**Bank service kiosk robot**

**Who needs it**
- Integrators of branch equipment sell it to banks, load their own software and service whole fleets.
- Queues form at counters for simple jobs. This wheeled self-service kiosk with a moving head drives up to a visitor, greets them and does the job on the spot.

**What it does**
- Reads bank cards by chip and stripe, and identity cards without contact. Takes a PIN and a fingerprint.
- Issues cards from a stock of at least 120, and keeps back cards it must not return. Cards are ID-1, 85.6 x 54 x 0.76 mm.
- Prints receipts on 58 mm paper.
- Has touch screens front and rear. Everything a visitor touches lies 0.6 to 1.4 m above the floor.
- The head turns at least 40° and nods at least 12° each way.

**Size and motion**
- Passes an 800 mm doorway and turns on the spot in one. At most 1.7 m tall and 100 kg.
- Drives at 0.4 m/s or more on tile, stone or short carpet, with 5 mm hollows and 2° slopes.

**Safety**
- Stops within 0.5 m from full speed, even on a wet floor.
- Stays on all its wheels when a visitor presses a screen with 70 N.
- Stops at stairs, and at a touch of 40 N anywhere round its foot.
- An emergency stop in a standard 22 mm hole ends all motion.
- One person can roll a dead robot away.

**Power and service**
- 24 V system. Works 8 hours and recharges by itself within 5 hours.
- Branch staff restock cards with a key and no tools.

**Business**
- 500 a year. Mid-priced: cost matters, but looks and uptime sell it.
- We machine, cut, bend, weld, print and assemble in house. Regional suppliers mould, cast, forge, extrude, coat, and make gears, springs and circuit boards.

## Design

**What the brief asks of the machine**

The hard case is a tall, narrow body that people lean on. I budget 80 kg, or 785 N. A 70 N press at the top of the rear screen, 1.23 m up, overturns with 86 N m. The wheels must still grip in a hollow and stop the robot on a wet slope.

**Standing firm on a small round foot**

1. *A round base, 642 mm across, with the drive wheels on its centre line.* It turns within its own circle. Wheels set 200 mm forward with castors behind would be simpler, but turning would sweep 2 x (321 + 200) = 1,042 mm, too wide for the doorway.

2. *Four unsprung swivel castors and two sprung drive wheels.* If all six were unsprung, the drive wheels could hang over a hollow. If the castors were sprung, the body would nod at every touch.
   - The castors touch the floor at least 200 mm ahead of and behind the centre.
   - Each drive wheel bears 140 N, which leaves 785 - 280 = 505 N on the castors. A pair lifts at 505 x 0.2 = 101 N m.

3. *Each wheel on a milled swing arm.* Both arms turn on one 15 mm bar, which keeps the wheels in line.
   - The coil spring gives 1.53 N/mm x 40 mm = 61 N. Its lever of 195 to 125 mm makes that 95 N at the wheel, and the drive's own weight adds the rest.
   - At the wheel the rate is 3.7 N/mm, so a 5 mm hollow leaves about 121 N.
   - A polyurethane tube inside each coil takes over after 5 mm of wheel rise. The wide wheel track then steadies the body sideways, which can lean by about 2° before that. Tubes that took over after 1 mm would leave the robot rocking on its drive wheels with castors in a hollow, or on a 2° crest, which lifts them by 200 x tan 1° = 3.5 mm.

**Driving and stopping**

4. *Two 24 V gearmotors with brakes, 12 N m rated, at 67 rpm.* On 150 mm wheels that is 0.52 m/s. Slope 27 N, rolling about 16 N and acceleration at 0.5 m/s² 40 N make 83 N, or 3.1 N m a wheel.
   - A stub axle in two 6003 bearings carries the wheel, so the gearbox carries none of its load.
   - With half the robot on one wheel, the outer bearing takes 392 x 38.5 / 24 = 629 N.

5. *The arm pivots low, 40 mm above the floor and 125 mm ahead of the axle.* A braking force then unloads its wheel by only 40/125 of itself. At a friction of 0.3 both wheels brake with 77 N. Down a 2° slope 50 N is left, or 0.62 m/s². Braking takes 0.22 m and reaction about 0.09 m, so 0.31 m in all.

6. *Look first, touch last.* A soft bumper with 0.3 m of stroke would not fit the doorway.
   - Lidar, sonars and two floor sensors therefore watch ahead. The floor sensors see from 0.2 to 0.7 m in front of the bumper.
   - The robot runs at full speed only forward, with 0.5 m clear. Otherwise it creeps at 0.08 m/s.
   - It begins to slow down 1.9 m from anyone near its path, and is down to creep speed at 0.5 m. With the 0.5 m alone, someone could walk in during the second it needs to stop, in which a walker covers 1.6 m and the robot 0.3 m.
   - At creep speed, twelve drop sensors and a floating bumper with six switches and 8 mm of stroke take over. The switches trip at 3 mm, but down a wet 2° slope braking alone takes 0.08² / (2 x 0.62) = 5.2 mm, more than the 5 mm left, so creep must be slower there.

**A body that opens for service**

7. *Flat steel plates on aluminium posts, with bent side frames above.* Load-bearing mouldings would tie strength to seams that must open. A welded frame would need a large fixture. The chassis is 6 mm plate. Deck, floor, waist and top plates are 3 mm, and the side frames 2 mm.

8. *Thin shells hang on the frame and part at the sides.* At 500 a year, moulds pay for ABS covers with bosses and clean faces on both sides of a seam. Thermoformed covers would need bonded bosses. Where the largest mouldings meet steel, the holes are 1.5 mm over the screw to allow for scatter in shrinkage.

9. *Heavy things low, staff access behind.* The battery lies over the chassis and slides out backward. Fuses, safety relay and brake lever are behind a locked hatch. Two small locked doors reach the card cassette and the retained cards.

**The customer's face**

10. *Bought banking units behind one fascia.* A bent module plate joins screen, bezels and fascia into a unit that is tested on the bench. The card feed's 0.05 N m on an 8 mm radius pulls the card with 6 N.

**A head that must not trap fingers**

11. *Pan by spur gears of 2:1, with the servo beside a hollow shaft.* A servo in line with the shaft would block the cables. The 25 mm bore passes three cables of 4 to 5 mm. The axis gives 4.5 N m. Turning about 0.06 kg m² up to 45°/s in 0.1 s needs 0.5 N m.

12. *Tilt by direct drive.* If 3.4 kg sat 50 mm off the axis it would ask 1.7 N m, and the servo gives 2.5. Steel pins stop both axes just past their range. A hood fills the head's neck opening at every tilt. At 15° of nod the chin comes within about 22 mm of the shoulder, less than the 25 mm for a finger in ISO 13854, so that stop must move to 12°, which leaves about 26 mm.

**Power and wiring**

13. *A 25.9 V, 53 Ah pack.* It holds 1,373 Wh, or 170 W for 8 hours. At 15 A it refills in about 3.5 hours, plus the taper. A converter holds 24 V for computers, banking units and servos, while the motor driver takes the battery's varying voltage. Most power leads rise on the right and most signal leads on the left.

14. *The stop button's two contacts feed a safety relay.* It drops the servo and dispenser supply, the drive relay and the driver's torque, and the brakes close. Its third path drops the USB hub, the fans and the lidar, 4.3 A of 6, as the small motors of card reader, printer, lidar and fans would otherwise run on. The units on the hub then wait for the start button.

**How the pieces are made**

- Most covers, bezels, hood and wheel guards: injection moulded, with draft along one pull. Small holes across the pull are drilled in jigs.
- Plates, frames and brackets: laser cut and bent steel, with clinch nuts where a tapped sheet would be too thin.
- Posts, clevises, hinge blocks: sawn aluminium sections.
- Swing arms: milled. Housings, hubs, axles and pan shaft: turned, with paired bearing seats cut in one set-up.
- Pan gears: hobbed. Tyres: moulded over grooved hubs.
- Bumper: moulded foam on a welded steel hoop.
- Light guides and depth window: laser-cut acrylic. Pedestal covers: ABS sheet, bent hot.
- Bought: drives, castors, battery, computers, sensors, servos, banking units, locks.

**Assembly and service**

1. Build both drive modules on the bench. Fit castors, drives, pivot bar and springs to the chassis.
2. Add sensors, wheel guards, bumper, battery and motor driver.
3. Fit posts, deck and lidar, then the base shells and dock panel.
4. Build up the floor plate with power units and computers. Close the skirt.
5. Add waist, side frames, card units and pan drive.
6. Fit the tested fascia, then the torso shells and trim.
7. Fit the head on its dowels, set the zeros and close the lid.

For a new battery, the rear skirt is eased down out of the waist ring and drawn back, then the dock panel and rear base shell come off. With the skirt off, a straight driver reaches the screws of the other two through the floor plate.

**Check against the brief**

| Target | Verdict |
|---|---|
| 800 mm doorway, turn on the spot | Met: 642 mm |
| 1.7 m tall | Met: 1.51 m, and 1.55 m with the head nodded fully |
| 100 kg | To be tested: 80 kg budgeted, but a sum of the pieces points to about 90 |
| 0.4 m/s | Met on tile and stone: 0.52 m/s. Carpet's drag has to be measured against the drive wheels' grip |
| 5 mm hollows, 2° slopes | To be tested: a drive wheel in a hollow keeps about 121 N. With castors in one, or on a crest, the drive wheels rise by up to 5 mm on their coils alone, which leaves 785 - 2 x 159 = 467 N on the castors, or 93 N m against the press's 86. That is close, so the press has to be tried there too, and the body's sideways lean measured |
| Stop in 0.5 m | 0.31 m calculated, to be tested |
| 70 N on a screen | 86 against 101 N m with the mass centred on a level floor, to be tested. A 2° slope adds 27 N at the mass's height, which uses up the 15 N m left if that is over 0.55 m, so it has to be worked out and, if need be, lowered |
| Stairs | To be tested |
| 40 N touch | About 20 N estimated, to be tested |
| Emergency stop | Met for the hole, for wheels, pan and dispenser, and for the small motors of card reader, printer, lidar and fans, whose supplies drop with the safety relay too. The tilt servo has no brake, so the head must be balanced, or braked if it sinks. The heat without fans has to be tested |
| Roll away when dead | Lever opens both brakes; push to be tested |
| Controls 0.6 to 1.4 m | Met: 0.70 to 1.23 m |
| Head 40° and 12° | Met: 45° and 15°, and still 12° forward once that stop has moved |
| Card, PIN, fingerprint and receipt functions, two touch screens, 120 cards | Met: units fitted, 150 cards x 0.76 = 114 mm in a 130 mm cassette |
| 24 V, 8 hours | To be tested: average draw must stay under 170 W |
| Recharge in 5 hours | About 4 hours estimated with the loads off, to be tested. Computers left on take about 2.5 A of the 15, so the rest must sleep |
| Restock by key | Met: a key opens the right door, 126 x 107 mm, and the 60 x 90 mm cassette draws out by hand |
| Cost | Not costed; 34 moulds weigh on 500 a year, so quotes must come before they are ordered |

Weak spots that remain: with its castors against a sill, about 785 x 0.2 / 1.29 = 120 N at the shoulder overturns the robot. Only a larger base or ballast would help, so the base must grow and its castors move outward as far as the 800 mm doorway allows. At 740 mm across, with the castors 49 mm further out, about 785 x 0.249 / 1.29 = 150 N would still overturn it, so a hard shove stays a danger; the added weight has to be worked out and the base tilt-tested. The bumper stands just 12 mm proud of the shell, so it is a last sensor and no cushion at full speed. Slowing down from 1.9 m has to be tried with people walking in, and trips take longer.

The model that follows doesn't have the larger base, so steadiness against a shove at a sill is missed. Its shells, plates, bumper and castor places have to be worked out anew, and it must be made and tested before the robot is released.

design.py (build123d, millimetres) builds the pieces and their assembly, and ends with product, the parts list, where each made piece names the folder of its shop programs. Its other words: bodies: what moves as one, the first standing still; joins: how the copies of a body hold; joints: a tree, each at 0 in the pose drawn; stops: copies that meet at the end of a range; couples: gears, screws, belts and cables; rolls: how it runs on the floor; springs: their two ends; cables: drawn only; order: each copy with the way it comes from, and how far; show: about six seconds of the product at work; along: threaded on before the wire is fixed; bends: pressed aside as the other moves; yearly: how many are made in a year; spec: the ratings, loads, sizes and flows of such a product; drives: what moves each axis. Part 1 of 6:

FILE: design.py
"""Bank service kiosk robot: a two-wheel base, a kiosk body, and a head that pans and tilts."""

import functools
import math

from build123d import *


# Shells and frame plates are drawn in the robot's frame; units and repeated pieces about their own origin.
# A hole at a screw's nominal size is tapped.
X, Y, Z = Vector(1, 0, 0), Vector(0, 1, 0), Vector(0, 0, 1)
SIDES = (-1, 1)
WALL = 4  # large mouldings
SEAM = 0.3  # between two covers
CLEAR = {2.5: 2.9, 3: 3.4, 3.5: 3.9, 4: 4.5, 5: 5.5, 6: 6.6, 8: 9}
FLOAT = {3: 4.5, 3.5: 5, 4: 5.5}  # where a large moulding meets steel: room for 0.15% of scatter in its shrinkage
PITCH = {3: 0.5, 4: 0.7, 5: 0.8, 6: 1, 8: 1.25, 10: 1}
TAP_DRILL = {3: 2.5, 4: 3.3, 5: 4.2, 6: 5, 8: 6.8, 10: 9}
PILOT, BOSS, DRAFT = 2.8, 7.5, 0.6  # for a 3.5 screw that forms its own thread
PRESS = 0.02  # the seat of a dowel is reamed so much smaller
CLINCH_HOLE, CLINCH_BODY = {3: 4.2, 4: 5.4, 6: 8.7}, {3: (6.3, 1.5), 4: (7.9, 2), 6: (11, 4)}  # self-clinching nuts

# ---- Base skin
BUMPER_R, BUMPER_LOW, BUMPER_TOP, BUMPER_LAND = 321, 25, 68, (61, 81)
BASE_LOW, BASE_KNEE, BASE_TOP, BASE_FOOT_R = 78, 118, 212, 309
BASE_ROWS = [(BASE_KNEE, 307), (158, 301), (BASE_TOP, 287)]  # z, radius
APRON_LOW, APRON_HALF, APRON_RAMP = 58, 156, 16
GROOVES, GROOVE_Z, GROOVE_LENGTH, GROOVE_LEAN = 150, 99.5, 42, 31
BAND_Z, BAND_H, BAND_RIM, BAND_FRONT_END, BAND_REAR_END = 150, 42, 3, -97, 88
SONAR_Z, SONAR_D, SONAR_PITCH, SONAR_COLLAR = 152, 16, 25, 18
SONAR_FRONT, SONAR_REAR, LAMP_BEARING = (-50, 0, 50), 120, -134  # degrees from straight ahead
DOCK_HALF_ANGLE, DOCK_Z, DOCK_EYE_Z, DOCK_SONAR_X = 24.5, 133, 188, 103
DOCK_FACE_Y, DOCK_EYE_Y, DOCK_SONAR_Y, DOCK_STEP = 304, 287, 276.5, (108, 3.5)
DOCK_GAPE, DOCK_GAPE_DEPTH = [(56, 11), (64, 4), (84, 4)], 2.5  # between the mouth's lips: x, half height
DOCK_EYE_FLOOR, DOCK_EYE_MOUTH = (26, 24), (39, 29)
CONTACT_Z, CONTACT_W, CONTACT_T, CONTACT_LEG_X = (125, 141), 112, 3, 30
SWITCH_X, SWITCH_Z, SWITCH_Y, SWITCH_W, SWITCH_H = -221, 106, 192, 36, 30
PEDESTAL_W, PEDESTAL_Y, PEDESTAL_SCREW_Z = 338, 115, 235
PEDESTAL_SCREW_X = {-1: 73, 1: 118}  # front, rear
LIDAR_Y, LIDAR_W = -195, 47

# ---- Skirt and waist
SKIRT_LOW, SKIRT_TOP, TONGUE_R = 255, 570, 191
SKIRT_ROWS = [(SKIRT_LOW, 279.5), (420, 236), (SKIRT_TOP, 207)]  # z, radius
SKIRT_SCREW_Z, SKIRT_SCREWS = 294, {-1: (225, -110), 1: (249, 40)}  # x, y in front and behind
WINDOW_Z, WINDOW_W, WINDOW_H, WINDOW_Y = 522, 168, 38, -191
HATCH_LOW, HATCH_TOP, HATCH_HALF_LOW, HATCH_HALF_TOP = 313, 523, 216, 163
HATCH_LOCK_Z, HATCH_LOCK_Y, HATCH_TAB_X, HATCH_PAD_X, HATCH_GAP, HATCH_SILL, HATCH_HOOK = 343, 250, 60, 120, 0.7, 1.5, 7
VENT_D, VENT_PITCH = 3.6, 14.7
HATCH_FAN_X, HATCH_FAN_Z, HATCH_FAN_R, HATCH_FAN_ROWS = 190, 332, 160.5, (15, 14, 12, 11, 10, 8, 7, 6)
HATCH_ARCH_R, HATCH_ARCH_ROWS = 107.5, (8, 7, 6, 5, 4)
WAIST_R, WAIST_LOW, WAIST_TOP, WAIST_HALF_W, WAIST_HALF_D = 196, 571.5, 609, 231.2, 204.1

# ---- Torso
TORSO_LOW = 605
# z, half width, front depth, front fullness, rear depth
TORSO_ROWS = [(TORSO_LOW, 237, 210, 2.2, 210), (800, 260, 216, 2.9, 229), (1020, 270, 218, 3.4, 241), (1200, 263, 217, 3.6, 244), (1380, 243, 213, 3.6, 238)]
REAR_FULLNESS, SEAM_DRAFT = 2.2, 1.2
BACK_Y, BACK_Z, BACK_R, BACK_CROWN_R = 222, 1000, 360, 9000  # the flattened back
FACE_Y, CURL_Z, CURL_R, BROW_Z, BROW_R = -198, 703, 50, 1250, 40  # side view of the fascia
SHOULDER_SLOPE, COLLAR_Y, COLLAR_R = 5, -2, 370
RIM_CENTRE, RIM_SLOPE = (-12, 1662), 11  # top edge of the white shells: y, z of its arc; degrees
# The trim runs between the fascia's edge and the shells' edge, from the bottom round to the collar.
FASCIA_EDGE = [(0, 680), (60, 686), (110, 708), (147, 750), (175, 819), (194, 905), (203, 1000), (205, 1100), (203, 1190), (202, 1238), (205, 1264), (214, 1283)]  # x, z
SHELL_EDGE = [(0, 654), (72, 657), (135, 677), (180, 732), (206, 806), (225, 898), (235, 997), (237, 1100), (235, 1190), (233, 1231), (237, 1252), (243, 1263)]  # x, z
SHOULDER_EDGE = [(222, -148), (230, -85), (233, -10), (229, 61), (197, 124), (135, 167), (70, 184), (0, 190)]  # x, y
RIM_SIDE_Y, RIM_BACK_X = (-102, -58, -3, 70, 138), (146, 76, 0)
TRIM_PULL, TRIM_T, TRIM_PILOT, TRIM_SINK = Vector(0, -1, 1).normalized(), 5.8, 2, 6
TRIM_FACE_SCREWS = [(0, 667), *((s * x, z) for s in SIDES for x, z in ((200, 852), (218, 1208), (220, 1254)))]  # x, z
TRIM_TOP_SCREWS = [(0, 200), *((s * 239, -72) for s in SIDES)]  # x, y
REAR_SCREWS = [(230, 1249, 17), (220, 964, 12), (210, 645, 17)]  # x, z, well
FRONT_SCREWS = [(243, 1150), (243, 930), (202, 700)]  # x, z
OVAL_EDGE = [(0, 700), (83, 713), (141, 748), (173, 795), (197, 890), (206, 1030), (200, 1126), (188, 1185), (156, 1244), (108, 1279), (0, 1299)]  # x, z
COLLAR_VENTS = [(23, 1352, (98, 1339), (160, 1309)), (26, 1338, (107, 1320), (174, 1277)), (25, 1323, (99, 1307), (167, 1265))]  # count, top, two points
CROSS_BAR_Z, CROSS_BAR_H = 1000, 50  # behind the rear panel
REAR_SCREEN_Z, REAR_SCREEN_Y, REAR_SCREEN_EARS = 1150, 233, (236, 120)
DOOR_X, DOOR_Z, DOOR_W, DOOR_H = 112, 870, 126, 107
DOOR_HINGE, DOOR_LOCK_X, DOOR_LOCK_Y, DOOR_OPEN, DOOR_PIN_SEAT = (154, 175.5), 70, 209, 95, 2.98
# A door stands on the washer of its lower hinge block, 1 clear of the sill, and can rise 0.4
DOOR_LUG_Z, DOOR_LUG_T, DOOR_FLOAT, DOOR_PIN, DOOR_WASHER = 52.8, 4, 0.4, (3, 10), (2.95, 7, 1)
HINGE_BAR, HINGE_ENDS, HINGE_MITRE, HINGE_HOLES = (8, 12), (-37, 4), 30, [(-15, 0), (-31, 0)]  # along x from the pin
STOP_Y, LOCK_SEAT, LOCK_GRIP = 221.5, 3, 16.2

# ---- Fascia: x, z, width, height
SCREEN = (0, 1121, 294, 167)
MIC_BAR = (0, 1262.5, 153, 47)
MIC_BAR_END = 62  # degrees up the brow
MIC_X, MIC_Z, CAMERA_Z, MIC_GROOVE_Z = (-51, -17, 17, 51), 1255, 1271, 1273.5
PRESENCE = (131.5, 1254.5, 33, 31)
PILOT_LAMP = (173, 1237)
ID_POCKET = (-104.5, 970, 136, 68)
PIN_HOOD = (53, 968, 135, 82)
SWIPE = (156, 954.5, 47, 145)
READER = (-98, 868.5, 103, 71)
DISPENSER = (53, 868.5, 115, 71)
PRINTER = (-24.5, 754, 102, 100)
FINGER = (58.5, 773, 40, 64)
HELP_BUTTON, START_BUTTON = (136, 847.5), (58, 717)
SPEAKER_X, SPEAKER_Z, SPEAKER_ROWS = 117.5, 771, (2, 5, 6, 5, 6, 5, 2)
READER_SLOT_Z, CARD_Z = 859, 878
PIN_DEPTH, PIN_SLOPE = 85, 14
ID_TRAY_Z, ID_TRAY, PLUG_HOLE = 965, (89, 44, 70), 18  # width, height and depth at the back; a USB plug passes the hole
# Guide lights: x, z, length, and y of their face
LIGHTS = {"id": (ID_POCKET[0], 996, 75, FACE_Y + 7), "pin": (PIN_HOOD[0], 1002, 75, FACE_Y - 1), "reader": (READER[0], 893, 50, FACE_Y - 1), "printer": (PRINTER[0], 815, 50, FACE_Y), "dispenser": (DISPENSER[0], 847, 100, FACE_Y - 1)}
LIGHT_H, LIGHT_T = 6, 5

# ---- Neck and head
NECK_Y, NECK_D, NECK_TOP, NECK_BLEND = 30, 136, 1441, 18
HEAD_FRONT, HEAD_SEAM, HEAD_BACK = -138, -95, 122
HEAD_CHIN, HEAD_RIM, HEAD_TOP, HEAD_HALF, HEAD_LEAN = 1334, 1503.5, 1513, 148, 12.6
HEAD_WALL, HEAD_BROW_R, HEAD_CHAMFER, LENS_INSET, LENS_T = 3.5, 36, 9.5, 21.5, 2
HEAD_UNDERSIDE = [(-32, HEAD_CHIN - 6), (6, 1435), (110, 1444)]  # y, z
TILT_Y, TILT_Z, EAR_D, EAR_H, EAR_SCREW_PITCH = -50, 1426, 76, 22, 44
PAN_RANGE, TILT_RANGE = 45, 15
# The hood turns with the head and fills its opening at every tilt; its throat is an arc about the tilt axis
HOOD_R, HOOD_WALL, HOOD_TOP, HOOD_LEAN, HOOD_FRONT, CHEEK_END, THROAT_R, THROAT_LAP = 68.5, 2.5, 1476, 6, -24, 3, 80, 41
OPENING_R, OPENING_FRONT, OPENING_LIP, CHIN_LIP_TOP = 73, -90, 3.5, 1352

# ---- Chassis
CHASSIS_Z, CHASSIS_T, CHASSIS_R, CHASSIS_W = 70, 6, 296, 562
CHASSIS_TOP = CHASSIS_Z + CHASSIS_T
WHEEL_X, WHEEL_D, WHEEL_W, HUB_D = 263.5, 150, 36, 135
RIM_GROOVE, RIM_GROOVE_PITCH, RIM_POCKET, RIM_POCKETS = (4, 2), 22, (8, 4), 12  # width and depth; they key the tyre
AXLE_Z = WHEEL_D / 2
# The castors swivel just inside the bumper's stroke, and touch the floor at least 200 ahead and behind
CASTOR_X, CASTOR_Y, CASTOR_D, CASTOR_W, CASTOR_TRAIL, CASTOR_HOLES = 118, 216, 50, 27, 16, (56, 48)
# Each wheel is sprung by itself and bears 140 N, at 3.7 N/mm, so that two thirds of the weight hold the castors down.
# The pivot lies low, so that a tyre force changes the wheel's load by only a third of itself
ARM_X, ARM_T, ARM_BORE, ARM_BOSS_R, ARM_EYE_R, ARM_SWING = 204, 24, 40, 35, 14, 4.6
PIVOT_Y, PIVOT_Z, PIVOT_D, BUSH_D, BUSH_FLANGE = -125, 40, 15, 17, 23
CIRCLIP_GROOVE, CIRCLIP_SLOT, CIRCLIP_T, CIRCLIP_LUG, PIVOT_FLOAT = 14.3, 1.1, 1, 3.6, 0.5  # DIN 471, 15 x 1
SPRING_Y, TAIL_LOW, TAIL_TOP, TAIL_END, TAIL_HOLE = 70, 50, 59, 90, 13
DOWN_STOP_Z, DOWN_STOP, STOP_WASHER = 31.5, (7.6, 20, 2), (8.4, 20, 1.5)
CAP_FLANGE, CAP_ROOF, CAP_SEAT, CAP_HOLES = 5, 13, 24.5, [(-21, 0), (21, 0)]
SPRING_D, SPRING_WIRE, SPRING_FITTED, SPRING_FREE, SPRING_COILS = 24, 2, 70, 110, 10
# A polyurethane tube hangs from the cap inside each coil. After 5 mm of rise it adds 220 N/mm at the wheel, so that the wide track steadies the body sideways.
# Until then the coils alone bear on the wheels, and the castors stay down in hollows and on crests
BUMP_SPRING, BUMP_SPRING_SEAT = (8.5, 17, 64.5), (16.5, 3)
CLEVIS_CHEEK, CLEVIS_GAP, CLEVIS_L, CLEVIS_HOLES = 10, 26.4, 28, (36, 14)
CLEVIS_W = CLEVIS_GAP + 2 * CLEVIS_CHEEK
CLEVIS_THREAD, CLEVIS_FLOOR, CLEVIS_H = 15, 4, CHASSIS_Z - PIVOT_Z + ARM_EYE_R
MOTOR_D, MOTOR_L, MOTOR_PCD, MOTOR_SHAFT, MOTOR_KEYWAY = 62, 150, 54, 12, 7.8
HOUSING_L, HOUSING_FLANGE, WHEEL_BEARINGS, HUB_WEB = 40, 8, (4, 28), (41, 60.5)  # along the axle from the arm's outer face
AXLE_D, WHEEL_BEARING, WHEEL_RING_GROOVE, RING_SLOT, WHEEL_KEY, HUB_KEYWAY = 17, (17, 35, 10), 36.2, 1.6, 5, 10.8
KEY_Z, KEY_L = 50.5, 16
# A guard over each wheel keeps leads off the tread, and shuts the slot over the bumper against fingers
GUARD_R, GUARD_Z, GUARD_LOW, GUARD_W, GUARD_WALL, GUARD_EAR, GUARD_HOLES = 84, 85, 69, 47, 2, (20, 2.5), [(-12, -93), (-12, 93)]
CARRIER_Z, CARRIER_T, CARRIER_IN, CARRIER_OUT, DROP_VIEW = 27, 3, 282, 307, 18
# A steel hoop backs the foam, and the carrier is its flange. About 20 N from any side move it 3 mm and trip a switch.
# From creep speed the robot stands in 4 mm more; at 8 the hoop lands on the stops, clear of switches and wheels
HOOP_R, HOOP_TOP, HOOP_NOTCH, HOOP_NOTCH_Z, BUMP_STROKE, BUMP_STOP = 301, 66, 36, 54, 8, (8.4, 16, 30)
BUFFER_X, BUFFER_Y, BUFFER_D = 212, 162, 20
# Forward and backward, a drop sensor leads each tyre by 109 in its own track; the others lead the castors by 74.
DROP_X, DROP_Y, DROP_LOW, DROP_D = 190, 203, 17, 9
FRONT_DROP_X, FRONT_DROP_Y, WHEEL_DROP_Y, SHORT_DROP_LOW = 74, 274, 109, 32
BUMP_SWITCH_ANGLES, BUMP_STOP_ANGLES = range(-120, 181, 60), [s * a for s in SIDES for a in (7, 21, 36, 71, 109, 144, 159)]
BUMP_SWITCH_HOLES, BUMP_BRACKET_HOLES, BUMP_PLUG = [(-287, 59), (-276.7, 36.8)], [(17, -274), (17, -286)], (0, -279, 61.8)
# The leads of the three sensors behind the battery run under the chassis, so that nothing stands in its way out
UNDER_PLUG_Z, UNDER_LEAD_HOLE, CLIP_Y = 56, (14, -52), (238, 70)
CLIP_D, CLIP_W, CLIP_T, CLIP_HOLE_X = 6, 10, 1.2, 11
BATTERY_Y, BATTERY, STRAP_W, STRAP_HOLE_X, STRAP_END = 125, (252, 160, 112), 40, 142, 150
BATTERY_GAP, BATTERY_PAD = 3, (36, 16, 4)  # foam pads fill the gap round the pack, squeezed by a quarter
DRIVER_AT, DRIVER_HOLES, REFLEX_AT, SENSOR_AT = (-80, -97), (130, 60), (80, -97), (0, -180)
POWER_BOARD, SENSOR_BOARD, BOARD_T, BOARD_MARGIN, STANDOFF, STUD = (220, 96), (120, 56), 1.6, 4.5, 8, 4
POWER_PLUGS = {"battery": (-90, 38), "charger": (-54, 39), "switch": (-38, 39), "converter": (-15, 37), "hub": (14, 39), "chassis computer": (30, 39), "service computer": (42, 39),
               "safety relay": (62, 39), "pan servo": (82, 39), "tilt servo": (94, 39), "dispenser": (94, 26), "drive": (-90, -40.5), "drive sense": (-68, -41), "dock sense": (-67, 41),
               "sensors": (-44, -41), "reflex": (-33, -41), "front screen": (22, -41), "rear screen": (33, -41), "router": (44, -41), "left fan": (55, -41), "right fan": (66, -41), "lidar": (77, -41)}
MAIN_FUSE, POWER_PROPS = (-93.6, 27.25), [(0, -43.5), (0, 43.5)]  # the fuse holder; two pillars at mid-length
POWER_PEGS = [(MAIN_FUSE, 2.4), ((-23, 33.8), 3), ((-7, 33.8), 3)]  # of the fuse holder and the converter's socket
SENSOR_PORTS, SENSOR_HOST, SENSOR_SUPPLY = [(10.5 * k, y) for y in (-20, 20) for k in range(-4, 5)], (-54, 0), (54, 0)
DOCK_BRACKET_Y, DOCK_LEG_X, DOCK_LEG_W = 275, 48, 18
DOCK_BOSSES, DOCK_SCREWS = [(s * DOCK_LEG_X, z) for s in SIDES for z in (85, 182)], [(s * DOCK_LEG_X, 254) for s in SIDES]

# ---- Frame
POST, POST_THREAD, SLOT_LIP, PLATE, SHEET = 30, 20, 2.1, 3, 2
DECK_Z, DECK_R, FLOOR_Z, FLOOR_R = 198, 270, 256, 273
DECK_TOP, FLOOR_TOP, WAIST_PLATE_TOP = DECK_Z + PLATE, FLOOR_Z + PLATE, WAIST_TOP + PLATE
DECK_POSTS = [(s * x, y) for s in SIDES for x, y in ((48, -232), (166, -145), (172, 135))]  # the lidar slides out between them at the front, the battery at the back
BASE_SCREWS = [(s * x, t * y) for x, y in ((160, 175), (238, 62)) for s in SIDES for t in SIDES]
POST_PIN, POST_PIN_OFFSET, ACCESS_HOLE = (8, 12), 14, 10
CHANNEL_L, CHANNEL_HOLE_Y, CHANNEL_LOW_X, CHANNEL_TOP_X = 290, 96, 130, 95
POST_X, POST_Y, PANEL_SCREW_Z = 125, 70, (300, 480)
LOOM_X, LOOM_HOLE, LEAD_HOLE, BUMP_LEAD_HOLE, LIDAR_SLOT = 60, 48, PLUG_HOLE + 4, 14, 19
# Two floor sensors look down through the floor plate and out of the lidar's slot. They see edges, feet and low things
# from 0.2 to 0.7 m ahead of the bumper, over the whole track; from 0.52 m/s the robot stands in 0.23 m on a slippery floor.
LOOK_BEARING, LOOK_R, LOOK_Z, LOOK_DOWN, LOOK_WINDOW, LOOK_NOSE = 22, 228, 9, 30, (44, 35), 10  # z over the floor plate
COWL_WALL, COWL_H, COWL_HOLES = 2, 21, [(-31, -15), (31, -15)]
SKIRT_BRACKET_HOLES = (14, 28)
WAIST_SCREWS = [(s * 201, t * 50) for s in SIDES for t in SIDES]
FAN_X, FAN_Y, FAN_HOLES, FAN_BORE = 55, 125, 71.5, 76
COMPUTER, COMPUTER_Z, VESA = (190, 130, 52), 390, 75
# On the floor plate. Fuses, battery plug, safety relay and brake lever lie right behind the hatch.
POWER_AT, CONVERTER_AT, SAFETY_AT, LEVER_AT = (0, 190), (0, -190), (-128, 178), (128, 178)
CONVERTER, SAFETY_RELAY, LEVER_BASE, LUG_T = (100, 80, 39), (22.5, 62, 75), (26, 52, 36), 3
LEVER_Z, LEVER_L, LEVER_SWING = 24, 100, 45
CAMERA_SHELF_Z, DEPTH_CAMERA_Y = 507, -168
FRAME_X, FRAME_FRONT, FRAME_BACK, FRAME_TOP = 185, -110, 85, 1272
FRAME_FEET = [(168, -70), (168, 50)]
TOP_PLATE_TOP = FRAME_TOP + PLATE
SHELF_Z, SHELF_SLOT_X, SHELF_SCREWS = 828, -25, [(-70, 812), (50, 812)]
MODULE_Y, MODULE_SCREWS = -176, [(-90, 910), (-90, 1210)]
FASCIA_BOSSES = [(s * x, z) for s in SIDES for x, z in ((168, 1205), (168, 1050), (160, 868), (100, 722))]
SHOULDER_BOSSES = [(s * 130, y) for s in SIDES for y in (-95, 25)]
READER_Y, DISPENSER_Y, BIN_Y, UNIT_HOLES, FEED_Y, FEED_D, CARD_OUT = -75, -45, 78, (56, 120), -158, 16, 45
CASSETTE_X, CASSETTE_Y, CASSETTE_Z, CASSETTE = 104, 25, SHELF_Z + 2, (60, 135, 90)
BOX_EARS, HUB_AT, AMPLIFIER_AT, LIGHT_BOARD_AT = 114, (-110, 1100), (-110, 1172), (110, 1121)  # x, z behind the module plate

# ---- Pan and tilt
PAN_BEARING, PAN_RING_GROOVE, PAN_HOUSING_H, PAN_FLANGE, PAN_PILOT, PAN_BORE = (40, 52, 7), 53.5, 70, 6, 58, 25
PAN_HOUSING_SCREWS = [(37 * math.sin(math.radians(a)), -37 * math.cos(math.radians(a))) for a in (-130, -72, 72, 130)]
MODULE, GEAR_TEETH, PINION_TEETH, BACKLASH, GEAR_Z, GEAR_W = 1, 80, 40, 0.1, 1256, 10
PAN_CENTRES = MODULE * (GEAR_TEETH + PINION_TEETH) / 2
GEAR_SCREW_R, SHAFT_LOW, SHAFT_TOP, YOKE_SCREW_R = 16, 1264, 1443, 17.5
YOKE_PIN, YOKE_PIN_SEAT, NECK_CAP_SCREWS, HOOD_SCREWS = (3, 16), 8, [(-32, -20), (32, -20)], [(s * 55, y) for s in SIDES for y in (-7, -19)]
STOP_R, STOP_PIN, STOP_PIN_L, STOP_SEAT, STOP_OVERRUN = 33, 6, 16, 5.98, 2
TILT_STOP_R, TILT_SLOT_W, TILT_OVERRUN = 26, 8, 0.4
SERVO, SERVO_AXIS, SERVO_SHAFT, SERVO_SOCKET, SERVO_HOLES = (34, 58, 44), 13, 6, 6.04, [(s * 12, y) for s in SIDES for y in (16, 34)]
YOKE_Z, YOKE_T, YOKE_X, TILT_BEARING, TILT_FLANGE = SHAFT_TOP + 3, 5, 83, (10, 19, 5), (21, 1)
RACE_D = {WHEEL_BEARING: 22.8, PAN_BEARING: 44.2, TILT_BEARING: 12.9}  # outside of each inner ring
HEAD_FRAME_X, HEAD_FRAME_Y, TILT_PIN_R = 92, -120, 11.5
DISPLAY_Z, DISPLAY_HOLES = 1420, (120, 60)
BEZEL_BOSSES = [(s * 55, z) for s in SIDES for z in (1363, 1477)]
TUB_BOSS_Z, TUB_BOSSES = 1378, [(s * 104, y) for s in SIDES for y in (-80, -32)]
LID_TAB_Z, LID_SCREWS = HEAD_RIM, [(s * 76, y) for s in SIDES for y in (-75, 5)]


# ---------------------------------------------------------------- drawing aids
def sin(degrees):
    return math.sin(math.radians(degrees))


def cos(degrees):
    return math.cos(math.radians(degrees))


def tan(degrees):
    return math.tan(math.radians(degrees))


def through(rows, z, column=1):
    """One column of the rows at height z, on the smooth curve through them."""
    return sum(row[column] * math.prod((z - other[0]) / (row[0] - other[0]) for other in rows if other is not row) for row in rows)


def both(points):
    """The points and their mirror images in x."""
    return [(s * p[0], *p[1:]) for s in SIDES for p in points]


def corners(w, h, x=0, y=0):
    return [(x + s * w / 2, y + t * h / 2) for s in SIDES for t in SIDES]


def facing(y):
    """A sketch plane at y, seen from the front: x to the right, z up."""
    return Plane.XZ.offset(-y)


def block(x0, x1, y0, y1, z0, z1):
    return Solid.make_box(abs(x1 - x0), abs(y1 - y0), abs(z1 - z0), Plane((min(x0, x1), min(y0, y1), min(z0, z1))))


def peg(at, way, d, length, draft=0):
    """A round peg, d across at its start, that widens by the draft."""
    plane = Plane(at, z_dir=way)
    return Solid.make_cone(d / 2, d / 2 + length * tan(draft), length, plane) if draft else Solid.make_cylinder(d / 2, length, plane)


def slab(x, z, w, h, r, y0, y1, draft=0):
    """A rounded rectangle at y0, drawn along y to y1; it widens by the draft."""
    grow = abs(y1 - y0) * tan(draft)
    with BuildPart() as part:
        for y, g in ((y0, 0), (y1, grow))[:2 if draft else 1]:
            with BuildSketch(facing(y)):
                with Locations((x, z)):
                    SlotOverall(w + 2 * g, h + 2 * g) if r == h / 2 else RectangleRounded(w + 2 * g, h + 2 * g, r + g)
        loft(ruled=True) if draft else extrude(amount=y0 - y1)
    return part.part


def prism(plane, points, length, r=0, both_ways=False):
    """A polygon with rounded corners, drawn out along the plane's normal."""
    with BuildPart() as part:
        with BuildSketch(plane) as outline:
            Polygon(*points, align=None)
            if r:
                fillet(outline.vertices(), r)
        extrude(amount=length, dir=plane.z_dir, both=both_ways)
    return part.part


def turned(points):
    """A (radius, z) outline, revolved about z."""
    with BuildPart() as part:
        with BuildSketch(Plane.XZ):
            Polygon(*points, align=None)
        revolve(axis=Axis.Z)
    return part.part


def folded(plane, points, t, length, r=None):
    """A sheet of thickness t, folded square along the centre line through the points; r is the inside radius."""
    line, r = [Vector(p) for p in points], r or t
    left = [Z.cross((b - a).normalized()) * t / 2 for a, b in zip(line, line[1:])]
    shifts = [left[0], *(a + b for a, b in zip(left, left[1:])), left[-1]]
    with BuildPart() as sheet:
        with BuildSketch(plane) as section:
            Polygon(*(p + s for p, s in zip(line, shifts)), *(p - s for p, s in zip(line[::-1], shifts[::-1])), align=None)
            for p, s, a, b in zip(line[1:], shifts[1:], left, left[1:]):
                inward = s if a.cross(b).Z > 0 else -s
                fillet(section.vertices().sort_by_distance(p + inward)[0], r)
                fillet(section.vertices().sort_by_distance(p - inward)[0], r + t)
        extrude(amount=length, dir=plane.z_dir)
    return sheet.part


def bores(points, way, d, length):
    return [peg(p, way, d, length) for p in points]


def pilots(points, way, length, within=None):
    """Cored holes for screws that form their own thread; they stop at the face of the solid within."""
    return [peg(p, way, PILOT, length, -DRAFT) & within if within else peg(p, way, PILOT, length, -DRAFT) for p in points]


def pierce(plane, points, d, depth=12):
    """Holes through a sheet that lies at the plane."""
    return [peg(plane.from_local_coords((*p, -depth / 2)), plane.z_dir, d, depth) for p in points]


def hit(shape, start, way):
    """Where a ray first meets the shape, and the normal there."""
    found = [pair for face in shape.faces() for pair in face.find_intersection_points(Axis(start, way))]
    return min(found, key=lambda pair: (pair[0] - Vector(start)).dot(Vector(way)))


def oval_point(a, b, n, angle):
    """On an oval of half axes a, b and fullness n (2 is an ellipse)."""
    r = (abs(cos(angle) / a) ** n + abs(sin(angle) / b) ** n) ** (-1 / n)
    return r * cos(angle), r * sin(angle)


def oval(a, b, n, z):
    return Wire([Edge.make_spline([Vector(*oval_point(a, b, n, k * 11.25), z) for k in range(32)], periodic=True, parameters=list(range(33)))])


CUT, KEEP = Mode.SUBTRACT, Mode.INTERSECT


# ---------------------------------------------------------------- base skin
@functools.cache
def base_body(w=0, low=APRON_LOW):
    """The base's outer form, or what lies w under it."""
    top = BASE_TOP - max(w, 0)
    knee = BASE_ROWS[0][1]
    foot = knee + (BASE_FOOT_R - knee) * (BASE_KNEE - low) / (BASE_KNEE - BASE_LOW)
    arc = [(through(BASE_ROWS, z) - w, z) for z in (BASE_KNEE, 165, top)]
    with BuildPart() as body:
        with BuildSketch(Plane.XZ) as section:
            with BuildLine():
                Polyline(arc[2], (0, top), (0, low), (foot - w, low), arc[0])
                ThreePointArc(*arc)
            make_face()
            fillet(section.vertices().sort_by_distance(arc[2])[0], 2)
        revolve(axis=Axis.Z)
    return body.part.rotate(Axis.Z, 90)


def sector(start, end, r0=0, r1=420, z0=0, z1=300):
    """A ring sector between two bearings, in degrees from straight ahead."""
    with BuildPart() as part:
        with BuildSketch(Plane((0, 0, 0), (sin(start), -cos(start), 0), (-cos(start), -sin(start), 0))):
            Polygon((r0, z0), (r1, z0), (r1, z1), (r0, z1), align=None)
        revolve(axis=Axis.Z, revolution_arc=end - start)
    return part.part


def groove():
    """One slanted groove of the base's tread, at the front."""
    half, wide, deep, over = GROOVE_LENGTH / 2, 2.6, 1.15, 0.6
    mouth = [Vector(s * wide * (deep + over) / deep, t * (half + over), over) for s, t in ((-1, -1), (1, -1), (1, 1), (-1, 1))]
    root = [Vector(0, t * (half - 3), -deep) for t in SIDES]
    faces = [mouth, [mouth[0], mouth[1], root[0]], [mouth[1], mouth[2], root[1], root[0]], [mouth[2], mouth[3], root[1]], [mouth[3], mouth[0], root[0], root[1]]]
    slope = (BASE_FOOT_R - BASE_ROWS[0][1]) / (BASE_KNEE - BASE_LOW)
    wall = Plane((0, slope * (GROOVE_Z - BASE_LOW) - BASE_FOOT_R + 0.1, GROOVE_Z), X, (0, -1, slope))
    return Solid(Shell([Face(Wire.make_polygon(f)) for f in faces])).moved(wall.location * Rot(0, 0, GROOVE_LEAN))


def half_space(side):
    return block(-400, 400, side * SEAM / 2, side * 400, 0, 1600)


def base_wells(side):
    return [p for p in BASE_SCREWS + DOCK_SCREWS if p[1] * side > 0]


def band_windows():
    low, high = BAND_Z - BAND_H / 2, BAND_Z + BAND_H / 2
    return [prism(Plane.YZ, [(y0, low), (y1, low), (y1, high), (y0, high)], 330, 9, True) for y0, y1 in ((-340, BAND_FRONT_END), (BAND_REAR_END, 340))]


def make_base_shell(side):
    """The front (-1) or rear (1) half."""
    # The halves meet at the sides; each draws off under the skirt, and lays open the boards or the battery
    ramp = [(-APRON_HALF, APRON_LOW - 1), (APRON_HALF, APRON_LOW - 1), (APRON_HALF + APRON_RAMP, BASE_LOW), (-APRON_HALF - APRON_RAMP, BASE_LOW)]
    bearings = [a for a in (k * 360 / GROOVES for k in range(GROOVES)) if side * cos(a) < 0.05]
    one, wells = groove(), base_wells(side)
    with BuildPart() as shell:
        add(base_body())
        add(base_body(WALL, 40), mode=CUT)
        add(half_space(side), mode=KEEP)
        add(block(-330, 330, -330, 330, 40, BASE_LOW) - prism(facing(340), ramp, 300), mode=CUT)
        add(sector(180 - DOCK_HALF_ANGLE, 180 + DOCK_HALF_ANGLE, 279), mode=CUT)
        add(band_windows(), mode=CUT)
        add(slab(SWITCH_X, SWITCH_Z, SWITCH_W + 0.2, SWITCH_H + 0.2, 2, 150, 300), mode=CUT)
        add([peg((*p, DECK_TOP), Z, 16, BASE_TOP - DECK_TOP - 1, 3) for p in wells])  # screw wells
        add([peg((*p, DECK_TOP + 3), Z, 10, 12, 3) for p in wells], mode=CUT)
        add([peg((*p, DECK_Z), Z, FLOAT[4 if p in DOCK_SCREWS else 3], 10) for p in wells], mode=CUT)
        with BuildSketch(Plane.XY.offset(BASE_TOP)):
            RectangleRounded(CHANNEL_L + 4, 2 * PEDESTAL_Y + 2, 2)
            with Locations((0, LIDAR_Y - LIDAR_W / 2 - 1)):
                RectangleRounded(LIDAR_W + 2, -LIDAR_Y, 5, align=(Align.CENTER, Align.MIN))  # it slides round the lidar
        extrude(amount=-WALL - 1, mode=CUT)
        add([one.moved(Rot(0, 0, a)) for a in bearings if abs(a - 180) > DOCK_HALF_ANGLE + 3.5], mode=CUT)
    return shell.part


def sonar_seat(bearing):
    """Where a sonar pair sits behind its band; z points out."""
    out = Vector(sin(bearing), -cos(bearing), 0)
    return Plane(out * (through(BASE_ROWS, SONAR_Z) - WALL - 5.1) + Z * SONAR_Z, Z.cross(out), out)


def band_field(ends, inset, draft):
    """The outline of a band's rim between two bearings, less the inset; it widens outward by the draft."""
    half, r = BAND_H / 2 - inset, through(BASE_ROWS, BAND_Z + BAND_H / 2) - WALL
    left, right = (r * sin(end) for end in ends)
    ring = turned([(through(BASE_ROWS, BAND_Z + s * half) - WALL + out, BAND_Z + s * (half + out * tan(8 * draft))) for s, out in ((-1, -2), (-1, 6), (1, 6), (1, -2))])
    return ring & slab((left + right) / 2, BAND_Z, right - left - 2 * inset, 2 * half + 6, 10 - inset, 20 - r * cos(ends[0]), -BUMPER_R, draft)


def band_blank(which):
    """A blue strip that is bonded behind a window of the base; its rim lines the window."""
    span, ends, _ = BANDS[which]
    middle = sum(span) / 2
    outside, inside = (band_field([end - middle for end in ends], inset, draft).rotate(Axis.Z, middle) for inset, draft in ((0.2, -DRAFT), (BAND_RIM, DRAFT)))
    with BuildPart() as band:
        add(outside & base_body(0.2))
        add(inside, mode=CUT)
        add(base_body(WALL + 0.1))
        add(base_body(WALL + 3, 40), mode=CUT)
        add(sector(*span, 200, 420, BAND_Z - BAND_H / 2 - 6, BAND_Z + BAND_H / 2 + 6), mode=KEEP)
    return band.part


def band_holes(bearings):
    """Point, direction and size of each hole that is drilled in a band."""
    holes = [(seat.from_local_coords((s * SONAR_PITCH / 2, 0, 0)), seat.z_dir, SONAR_D + 0.2) for seat in map(sonar_seat, bearings) for s in SIDES]
    if bearings == [-SONAR_REAR]:  # charge and fault lamps
        lamp = sonar_seat(LAMP_BEARING)
        holes += [(lamp.from_local_coords((0, s * 6, 0)), lamp.z_dir, 4) for s in SIDES]
    return holes


# Bearings of the strip's ends, of its rim's ends, and of its sonars
BANDS = {"front": ((-74, 74), (-70, 70), list(SONAR_FRONT)), "right": ((104.5, 180 - DOCK_HALF_ANGLE - 0.2), (108.5, 155), [SONAR_REAR]),
         "left": ((DOCK_HALF_ANGLE + 0.2 - 180, -104.5), (-155, -108.5), [-SONAR_REAR])}


def make_band(which):
    with BuildPart() as band:
        add(band_blank(which))
        add([peg(p - way * 4, way, d, 16) for p, way, d in band_holes(BANDS[which][2])], mode=CUT)
    return band.part


def eye_pocket(w):
    """The flared pocket round the docking eye, grown by w; its mouth leans with the wall."""
    mouth = Plane((0, through(BASE_ROWS, DOCK_EYE_Z) + 0.5, DOCK_EYE_Z), X, (0, cos(14), sin(14)))
    with BuildPart() as pocket:
        with BuildSketch(Plane((0, DOCK_EYE_Y - w, DOCK_EYE_Z), X, Y)):
            RectangleRounded(DOCK_EYE_FLOOR[0] + w, DOCK_EYE_FLOOR[1] + 2 * w, 2 + w)
        with BuildSketch(mouth):
            RectangleRounded(*(size + 2.5 * w for size in DOCK_EYE_MOUTH), 2 + w)
        loft(ruled=True)
    return pocket.part


def dock_pockets(w):
    """The dock panel's sunken fields, grown by w."""
    return [eye_pocket(w), slab(0, DOCK_Z, 174 + 2 * w, 64 + 2 * w, 32 + w, 286 - w, 320, 3)]


def dock_gape(w):
    """The stepped channel between the mouth's two lips, grown by w."""
    upper = [(-x, half + w) for x, half in DOCK_GAPE[::-1]] + [(x, half + w) for x, half in DOCK_GAPE]
    outline = [(s * (x + math.copysign(w / 2, x)), DOCK_Z + s * half) for s in SIDES for x, half in upper]
    deep = DOCK_GAPE_DEPTH + w
    return prism(facing(320), outline, 40) - (base_body(deep - 1.5) & block(-100, 100, 0, DOCK_FACE_Y - deep, 0, BASE_TOP))


def dock_mouth(w):
    """The raised mouth that holds the charging contacts, or what lies w under it."""
    return (slab(0, DOCK_Z, 158 - 2 * w, 46 - 2 * w, 23 - w, DOCK_FACE_Y - w, 280 - w, 6) & base_body(w - 1.5)) - dock_gape(w)


def make_dock_panel():
    half, sonars = DOCK_HALF_ANGLE - 0.06, [(x, DOCK_SONAR_Y, z) for x, z in corners(2 * DOCK_SONAR_X, SONAR_PITCH, 0, DOCK_Z)]
    with BuildPart() as panel:
        add(base_body())
        add(dock_pockets(0), mode=CUT)
        add(dock_mouth(0))
        add((base_body(3.5, 40) - dock_pockets(3)) + dock_mouth(3.5), mode=CUT)
        add(sector(180 - half, 180 + half, 279 + SEAM), mode=KEEP)
        add(prism(Plane.YZ, [(240, BASE_TOP), (300, BASE_TOP - 60 * tan(DRAFT)), (300, 230), (240, 230)], 150, both_ways=True), mode=CUT)
        add([peg((x, DOCK_BRACKET_Y, z), Y, BOSS, 45, DRAFT) & base_body(2) for x, z in DOCK_BOSSES])
        add(pilots([(x, DOCK_BRACKET_Y, z) for x, z in DOCK_BOSSES], Y, 28, base_body(2.2)), mode=CUT)
        add(slab(0, APRON_LOW, DOCK_STEP[0], 2 * DOCK_STEP[1], 1, 280, 320) - base_body(0.6, 40), mode=CUT)
        add([peg(p, Y, SONAR_D + 4, 30, DRAFT) & base_body(2) for p in sonars])  # the sonars' seats
        add([peg(p, Y, SONAR_D + 0.1, 30, DRAFT) for p in sonars], mode=CUT)
        add(peg((0, 270, DOCK_EYE_Z), Y, 19.2, 40), mode=CUT)
        add([block(x - 4.1, x + 4.1, 270, 320, z - CONTACT_T / 2 - 0.1, z + CONTACT_T / 2 + 0.1) for z in CONTACT_Z for x in (-CONTACT_LEG_X, CONTACT_LEG_X)], mode=CUT)
    return panel.part


def make_charge_contact():
    """A bar in the dock panel's mouth, with two legs; the cable is soldered into one leg."""
    with BuildPart() as contact:
        with BuildSketch():
            with Locations((0, DOCK_FACE_Y - 12)):
                Rectangle(CONTACT_W, 16, align=(Align.CENTER, Align.MIN))
            Circle(DOCK_FACE_Y + 7, mode=KEEP)
            Rectangle(200, 2 * (DOCK_FACE_Y - DOCK_GAPE_DEPTH), mode=CUT)
            with Locations((-CONTACT_LEG_X, DOCK_FACE_Y + 1), (CONTACT_LEG_X, DOCK_FACE_Y + 1)):
                Rectangle(8, 24, align=(Align.CENTER, Align.MAX))
            with Locations((CONTACT_LEG_X, DOCK_FACE_Y - 18.5)):
                Circle(1.6, mode=CUT)
        extrude(amount=CONTACT_T)
    return contact.part


def make_switch_well():
    with BuildPart() as well:
        add(slab(SWITCH_X, SWITCH_Z, SWITCH_W, SWITCH_H, 2, SWITCH_Y - 2, 240))
        add(slab(SWITCH_X, SWITCH_Z, SWITCH_W - 5, SWITCH_H - 5, 1, SWITCH_Y, 245, 0.6), mode=CUT)
        add(base_body(), mode=KEEP)
        add(block(SWITCH_X - 11.1, SWITCH_X + 11.1, 180, 200, SWITCH_Z - 9.6, SWITCH_Z + 9.6), mode=CUT)
    return well.part


def make_bumper():
    middle, half = (BUMPER_LOW + BUMPER_TOP) / 2, (BUMPER_TOP - BUMPER_LOW) / 2
    seat, bore, wide = CARRIER_Z + CARRIER_T, HOOP_R + SHEET + 0.05, APRON_HALF + BUMP_STROKE
    sill, (near, far) = APRON_LOW - 3, BUMPER_LAND
    edge = [(near, sill), (near + 2, sill + 2), (far - 2, sill + 2), (far, sill), (wide, sill), (wide + APRON_RAMP, BASE_LOW - 3)]
    notch = [(-x, z) for x, z in edge[::-1]] + edge
    with BuildPart() as bumper:
        with BuildSketch(Plane.XZ):
            with Locations((BUMPER_R - half, middle)):
                Circle(half)
            Polygon((0, 0), (CARRIER_OUT + 0.2, 0), (CARRIER_OUT + 0.2, seat), (bore, seat), (bore, BASE_LOW), (0, BASE_LOW), align=None, mode=CUT)
        revolve(axis=Axis.Z)
        add(prism(facing(340), notch, 300), mode=CUT)
    return bumper.part


def make_pedestal_cover(side):
    x, y = PEDESTAL_W / 2 - 1.5, side * (PEDESTAL_Y + 1.5)
    with BuildPart() as cover:
        add(folded(Plane.XY.offset(BASE_TOP + 0.5), [(-x, side * SEAM), (-x, y), (x, y), (x, side * SEAM)], 3, FLOOR_Z - BASE_TOP - 1, 18))
        add(pierce(facing(y), both([(PEDESTAL_SCREW_X[side], PEDESTAL_SCREW_Z)]), CLEAR[6]), mode=CUT)
    return cover.part


# ---------------------------------------------------------------- skirt and waist
@functools.cache
def skirt_body(w=0):
    """The skirt's outer form with the tongue that the waist ring holds, or what lies w under it."""
    low, ridge, top = SKIRT_LOW - w, SKIRT_TOP + 1 - w, SKIRT_TOP + 7
    arc = [(through(SKIRT_ROWS, z) - w, z) for z in (low, 420, top)]
    eaves = ridge - 300 * tan(DRAFT)
    with BuildPart() as body:
        with BuildSketch(Plane.XZ):
            with BuildLine():
                Polyline(arc[2], (0, top), (0, low), arc[0])
                ThreePointArc(*arc)
            make_face()
        revolve(axis=Axis.Z)
        add(prism(Plane.YZ, [(-300, eaves), (0, ridge), (300, eaves), (300, 600), (-300, 600)], 300, both_ways=True), mode=CUT)
        add(peg((0, 0, 550), Z, 2 * (TONGUE_R - w), top + w - 550))
    return body.part


def window_pocket(w):
    return slab(0, WINDOW_Z, WINDOW_W + 2 * w, WINDOW_H + 2 * w, 9 + w, WINDOW_Y + w, -240, 7)


def wall_boss(x, y, z, body):
    """A boss that stands back from the front wall to y, webbed to the side wall."""
    with BuildPart() as boss:
        add(peg((x, y, z), -Y, BOSS - 0.5, 50, DRAFT))
        add(prism(Plane.YZ.offset(x), [(y - 3, z - 0.8), (y - 3, z + 0.8), (y - 50, z + 1.3), (y - 50, z - 1.3)], math.copysign(40, x)))
        add(body, mode=KEEP)
    return boss.part


def screw_well(x, y, z, d, w=0):
    """The room for a sunk screw whose well stands on y, grown by w."""
    return peg((x, y + 3 - w, z), Y, d - 2 + 2 * w, 130, 1)


def make_skirt_front():
    bosses = both([(*SKIRT_SCREWS[-1], SKIRT_SCREW_Z)])
    with BuildPart() as skirt:
        add(skirt_body())
        add(skirt_body(WALL) - window_pocket(3), mode=CUT)
        add(half_space(-1), mode=KEEP)
        add([window_pocket(0), slab(0, WINDOW_Z, WINDOW_W - 16, WINDOW_H - 14, 5, -170, -240)], mode=CUT)
        add([wall_boss(*p, skirt_body(2)) for p in bosses])
        add(pilots(bosses, -Y, 31, skirt_body(2.5)), mode=CUT)
    return skirt.part

def make_depth_window():
    with BuildPart() as window:
        with BuildSketch():
            RectangleRounded(WINDOW_W - 0.6, WINDOW_H - 0.6, 8.7)
        extrude(amount=2)
    return window.part


def hatch_prism(grow, sill=0):
    """The hatch's outline, grown a little, with its lower edge raised by sill; it widens outward by the draft."""
    with BuildPart() as part:
        for y in (100, 300):
            g = grow + (y - 200) * tan(DRAFT)
            half = lambda z: HATCH_HALF_LOW + g + (HATCH_HALF_TOP - HATCH_HALF_LOW) * (z - HATCH_LOW) / (HATCH_TOP - HATCH_LOW)
            low, top = HATCH_LOW + sill - g, HATCH_TOP + g
            with BuildSketch(facing(y)) as outline:
                Polygon((-half(low), low), (half(low), low), (half(top), top), (-half(top), top), align=None)
                fillet(outline.vertices(), 18 + g)
        loft(ruled=True)
    return part.part


def hatch_tabs(grow=0):
    return [slab(s * HATCH_TAB_X, HATCH_TOP, 16 + 2 * grow, 2 * (HATCH_HOOK + 2 + grow), 1, 150, 260) for s in SIDES]


def finger_notch():
    return prism(facing(330), [(-70, 299), (70, 299), (59, HATCH_LOW + 6), (-59, HATCH_LOW + 6)], 130, 2)


def make_skirt_rear():
    wells = both([(*SKIRT_SCREWS[1], SKIRT_SCREW_Z, 17)])
    keeper = HATCH_LOCK_Y - LOCK_GRIP + 0.1
    pads = [slab(s * HATCH_PAD_X, HATCH_LOW, 16, 8, 1, 150, 300) - hatch_prism(0.1 - HATCH_GAP, HATCH_SILL) for s in SIDES]  # the hatch stands on them
    with BuildPart() as skirt:
        add(skirt_body())
        add(skirt_body(WALL) - (hatch_prism(2.6) - skirt_body(6.7) - hatch_tabs(3)) - [screw_well(*p, 3) for p in wells], mode=CUT)
        add(half_space(1), mode=KEEP)
        add([slab(s * 4, HATCH_LOW - 2.5, 2.5, 9, 0.5, keeper, 270, 0.6) & skirt_body(3) for s in SIDES])  # the lock's cam bears on these ribs
        add(hatch_prism(0) - pads - (skirt_body(4.2) - hatch_tabs(2)), mode=CUT)
        add(hatch_prism(-7), mode=CUT)
        add(finger_notch() - skirt_body(1.8), mode=CUT)
        add([screw_well(*p) for p in wells], mode=CUT)
        add(bores([p[:3] for p in wells], Y, FLOAT[4], 5), mode=CUT)
    return skirt.part


def hatch_vents():
    holes = []
    for row, count in enumerate(HATCH_FAN_ROWS):
        r = HATCH_FAN_R - row * VENT_PITCH
        holes += both([(HATCH_FAN_X - r * math.cos(k * VENT_PITCH / r), HATCH_FAN_Z + r * math.sin(k * VENT_PITCH / r)) for k in range(count)])
    for row, count in enumerate(HATCH_ARCH_ROWS):
        r = HATCH_ARCH_R - row * VENT_PITCH
        turns = [(k - (count - 1) / 2) * VENT_PITCH / r for k in range(count)]
        holes += [(r * math.sin(a), HATCH_LOCK_Z + r * math.cos(a)) for a in turns]
    return holes


def lock_pocket(x, y, z, w=0):
    return peg((x, y - w, z), Y, 28 + 2 * w, 22, 3)


def lock_hole(x, y, z, upright):
    """Cam lock cut-out: 19.2 with flats 16.2 apart."""
    w, h = (8.1, 10) if upright else (10, 8.1)
    return peg((x, y - 8, z), Y, 19.2, 12) & block(x - w, x + w, y - 9, y + 9, z - h, z + h)


def make_hatch():
    lock = (0, HATCH_LOCK_Y, HATCH_LOCK_Z)
    with BuildPart() as hatch:
        add(hatch_prism(-HATCH_GAP, HATCH_SILL) & skirt_body())
        add(skirt_body(WALL) - lock_pocket(*lock, LOCK_SEAT), mode=CUT)
        hook = turned([(through(SKIRT_ROWS, HATCH_TOP + z) - depth, HATCH_TOP + z) for depth, z in ((2, -4.2), (2, -0.8), (4.4, -0.6), (4.4, 2), (5.5, HATCH_HOOK), (7.5, HATCH_HOOK), (7, -4))])
        add([tab & hook for tab in hatch_tabs()])  # they are hooked behind the skirt with the hatch tilted; the lock holds the lower edge
        add([finger_notch(), lock_pocket(*lock), lock_hole(*lock, True)], mode=CUT)
        add(bores([(x, 150, z) for x, z in hatch_vents()], Y, VENT_D, 120), mode=CUT)
    return hatch.part


def waist_body(w=0):
    """From the round skirt up to the oval torso."""
    reach = w / (WAIST_TOP - WAIST_LOW)
    ends = [(WAIST_R + (WAIST_HALF_W - WAIST_R) * f - w, WAIST_R + (WAIST_HALF_D - WAIST_R) * f - w, 2 + (REAR_FULLNESS - 2) * f, WAIST_LOW + (WAIST_TOP - WAIST_LOW) * f) for f in (-reach / 4, 1 + reach / 4)]
    return Solid.make_loft([oval(*end) for end in ends], ruled=True)


def make_waist_ring():
    with BuildPart() as ring:
        add(waist_body())
        add(waist_body(4.5), mode=CUT)
        add([peg((*p, WAIST_TOP), -Z, BOSS - 0.5, 32, DRAFT) & waist_body(2) for p in WAIST_SCREWS])
        add(pilots([(*p, WAIST_TOP) for p in WAIST_SCREWS], -Z, 28, waist_body(3)), mode=CUT)
    return ring.part


# ---------------------------------------------------------------- torso skin
@functools.cache
def barrel(side, w=0):
    """The front (-1) or rear (1) half of the torso's form, or what lies w under it. It runs a little past the seam."""
    sections = []
    for k in range(7):
        z = TORSO_LOW - 8 + k * 131
        a = through(TORSO_ROWS, z) - w
        b = through(TORSO_ROWS, z, 2 if side < 0 else 4) - w
        n = through(TORSO_ROWS, z, 3) if side < 0 else REAR_FULLNESS
        points = [oval_point(a, b + 3, n, j * 10) for j in range(19)]
        points = [Vector(x * (1 - tan(SEAM_DRAFT) * (y - 3) / a), side * (y - 3), z) for x, y in points]
        ends = [Vector(-tan(SEAM_DRAFT), s * side, 0) * a * math.radians(10) for s in (1, -1)]
        curve = Edge.make_spline(points, ends, parameters=list(range(19)), scale=False)
        sections.append(Wire([curve, Edge.make_line(points[-1], points[0])]))
    return Solid.make_loft(sections)


@functools.cache
def back_body(w=0):
    """All that lies ahead of the flattened back, or of the face w under it."""
    sections = []
    for z in range(560, 1441, 220):
        centre = BACK_Y - BACK_R - (z - BACK_Z) ** 2 / (2 * BACK_CROWN_R)
        arc = [Vector((BACK_R - w) * sin(a), centre + (BACK_R - w) * cos(a), z) for a in range(-60, 61, 10)]
        ahead = Wire.make_polygon([arc[-1], (arc[-1].X, -60 - w, z), (arc[0].X, -60 - w, z), arc[0]], close=False)
        sections.append(Wire([Edge.make_spline(arc), *ahead.edges()]))
    return Solid.make_loft(sections)


@functools.cache
def rear_body(w=0):
    return barrel(1, w) & back_body(w)


# Fascia and shoulder cover meet here (y, z) in a seam, so that each leaves its mould
BROW_END = (FACE_Y + BROW_R - BROW_R * sin(SHOULDER_SLOPE), BROW_Z + BROW_R * cos(SHOULDER_SLOPE))


@functools.cache
def chest_body(w=0):
    """All that lies behind the fascia and under the shoulder, or under the face w inside them."""
    on = lambda centre, r, angle: (centre[0] + r * cos(angle), centre[1] + r * sin(angle))
    collar_z = BROW_END[1] + (COLLAR_Y - BROW_END[0]) * tan(SHOULDER_SLOPE)
    curl = [on((FACE_Y - CURL_R, CURL_Z), CURL_R + w, a) for a in (-50, -25, 0)]
    brow = [on((FACE_Y + BROW_R, BROW_Z), BROW_R - w, a) for a in (180, 135, 90 + SHOULDER_SLOPE)]
    collar = [on(on((COLLAR_Y, collar_z), COLLAR_R, 90 + SHOULDER_SLOPE), COLLAR_R + w, a) for a in (SHOULDER_SLOPE - 90, -65, -42)]
    with BuildPart() as body:
        with BuildSketch(Plane.YZ):
            with BuildLine():
                for arc in (curl, brow, collar):
                    ThreePointArc(*arc)
                Line(curl[2], brow[0])
                Line(brow[2], collar[0])
                Polyline(collar[2], (collar[2][0], 560), (curl[0][0], 560), curl[0])
            make_face()
        extrude(amount=340, both=True)
    return body.part


@functools.cache
def under_rim():
    """All that lies under the white shells' top edge."""
    arc = [(RIM_CENTRE[0] + COLLAR_R * sin(a), RIM_CENTRE[1] - COLLAR_R * cos(a)) for a in (RIM_SLOPE, 30, 55)]
    with BuildPart() as body:
        with BuildSketch(Plane.YZ):
            with BuildLine():
                ThreePointArc(*arc)
                Polyline(arc[2], (arc[2][0], TORSO_LOW), (-300, TORSO_LOW), (-300, arc[0][1] - (arc[0][0] + 300) * tan(RIM_SLOPE)), arc[0])
            make_face()
        extrude(amount=340, both=True)
    return body.part


@functools.cache
def trim_stations():
    """Pairs of points on the fascia's edge and the shells' edge, once round."""
    inner = [hit(chest_body(), (x, -400, z), Y)[0] for x, z in FASCIA_EDGE] + [hit(chest_body(), (x, y, 1600), -Z)[0] for x, y in SHOULDER_EDGE]
    outer = [hit(barrel(-1), (x, -400, z), Y)[0] for x, z in SHELL_EDGE]
    rim = lambda y: hit(under_rim(), (0, y, 1600), -Z)[0].Z + 0.4
    outer += [hit(barrel(-1) if y < 0 else rear_body(), (400, y, rim(y)), -X)[0] for y in RIM_SIDE_Y]
    for x in RIM_BACK_X:
        y = BACK_Y - BACK_R + math.sqrt(BACK_R ** 2 - x ** 2)
        y -= (rim(y - 7) - BACK_Z) ** 2 / (2 * BACK_CROWN_R)
        outer.append(Vector(x, y, rim(y)))
    half = list(zip(inner, outer))
    ring = half + [tuple(Vector(-p.X, p.Y, p.Z) for p in pair) for pair in half[-2:0:-1]]
    return ring[2:] + ring[:2]


@functools.cache
def trim_marks():
    """Distance along the trim at each station."""
    middles = [(a + b) / 2 for a, b in trim_stations()]
    marks = [0]
    for a, b in zip(middles, middles[1:] + middles[:1]):
        marks.append(marks[-1] + (b - a).length)
    return marks


def trim_loop(place):
    """The closed curve through place(inner point, outer point) at all stations."""
    return Edge.make_spline([place(*pair) for pair in trim_stations()], periodic=True, parameters=trim_marks())


def trim_inner(a, b):
    return a + (b - a).normalized() * 1.1 - TRIM_PULL * (TRIM_T - 2.2)


def trim_outer(a, b):
    return b + (a - b).normalized() * 0.6


@functools.cache
def trim_blank():
    return Solid.extrude(Face.make_surface_from_curves(trim_loop(trim_inner), trim_loop(trim_outer)), TRIM_PULL * TRIM_T)


@functools.cache
def trim_screws():
    """Point on the trim's face, its normal, and the trim's thickness at each screw; those of the fascia come first."""
    found = [hit(trim_blank(), (x, -400, z), Y) for x, z in TRIM_FACE_SCREWS] + [hit(trim_blank(), (x, y, 1600), -Z) for x, y in TRIM_TOP_SCREWS]
    normals = [n if n.dot(TRIM_PULL) > 0 else -n for _, n in found]
    return [(p, n, TRIM_T * n.dot(TRIM_PULL)) for (p, _), n in zip(found, normals)]


def trim_half(side):
    """-1 runs round the fascia, 1 round the shoulders."""
    # The ring is parted at the brow, since the melt cannot run round the whole
    return trim_blank() & block(-300, 300, side * SEAM / 2, side * 700, -600, 600).moved(Plane((0, *BROW_END), X, TRIM_PULL).location)


def half_screws(side):
    return trim_screws()[:len(TRIM_FACE_SCREWS)] if side < 0 else trim_screws()[len(TRIM_FACE_SCREWS):]


def make_trim(side):
    r = CLEAR[2.5] / 2
    with BuildPart() as trim:
        add(trim_half(side))
        sink = turned([(0, 1), (TRIM_SINK / 2 + 1, 1), (r, r - TRIM_SINK / 2), (r, -7), (0, -7)])
        add([sink.moved(Plane(p, z_dir=n).location) for p, n, _ in half_screws(side)], mode=CUT)
    return trim.part


def trim_lug(screw, pull, top=0.25, bottom=5.25, grow=0):
    """A lug that reaches from a dark cover under the trim; top and bottom are depths under the trim."""
    point, normal, thick = screw
    seat = point - normal * (thick + 2)
    edge = min((a for a, _ in trim_stations()), key=lambda a: (a - point).length)
    inward = (normal.cross(Z).cross(normal) if abs(point.X) < 1 else X) if pull == -Y else (Y if abs(point.X) < 1 else X)
    inward = (inward - pull * inward.dot(pull)).normalized()
    reach = (edge - seat).dot(inward)
    with BuildPart() as lug:
        with BuildSketch(Plane(seat, inward * math.copysign(1, reach), pull)):
            SlotCenterPoint(((abs(reach) + (2 if abs(point.X) > 1 else -1.5)) / 2, 0), (0, 0), 9 + 2 * grow)
        extrude(amount=60, both=True)
        add(block(-90, 90, -90, 90, -bottom, -top).moved(Plane(point - normal * thick, z_dir=normal).location), mode=KEEP)
    return lug.part


def lug_pilots(screws):
    return [peg(p - n * (t - 0.5), -n, TRIM_PILOT, 9.5) for p, n, t in screws]


def shell_window():
    """The front shell's U-shaped opening."""
    outline = Face(Wire([trim_loop(lambda a, b: Vector(b.X, -260, b.Z))]))
    return Solid.extrude(outline, Y * 200) & block(0.5 - SHELL_EDGE[-1][0], SHELL_EDGE[-1][0] - 0.5, -300, 0, 0, 1295)


def make_torso_front():
    bosses = both([(x, FRAME_FRONT, z) for x, z in FRONT_SCREWS])
    with BuildPart() as shell:
        add(barrel(-1))
        add(barrel(-1, WALL), mode=CUT)
        add([under_rim() & half_space(-1)], mode=KEEP)
        add([wall_boss(*p, barrel(-1, 2)) for p in bosses])
        add(shell_window(), mode=CUT)
        add(pilots(bosses, -Y, 31, barrel(-1, 2.5)), mode=CUT)
    return shell.part
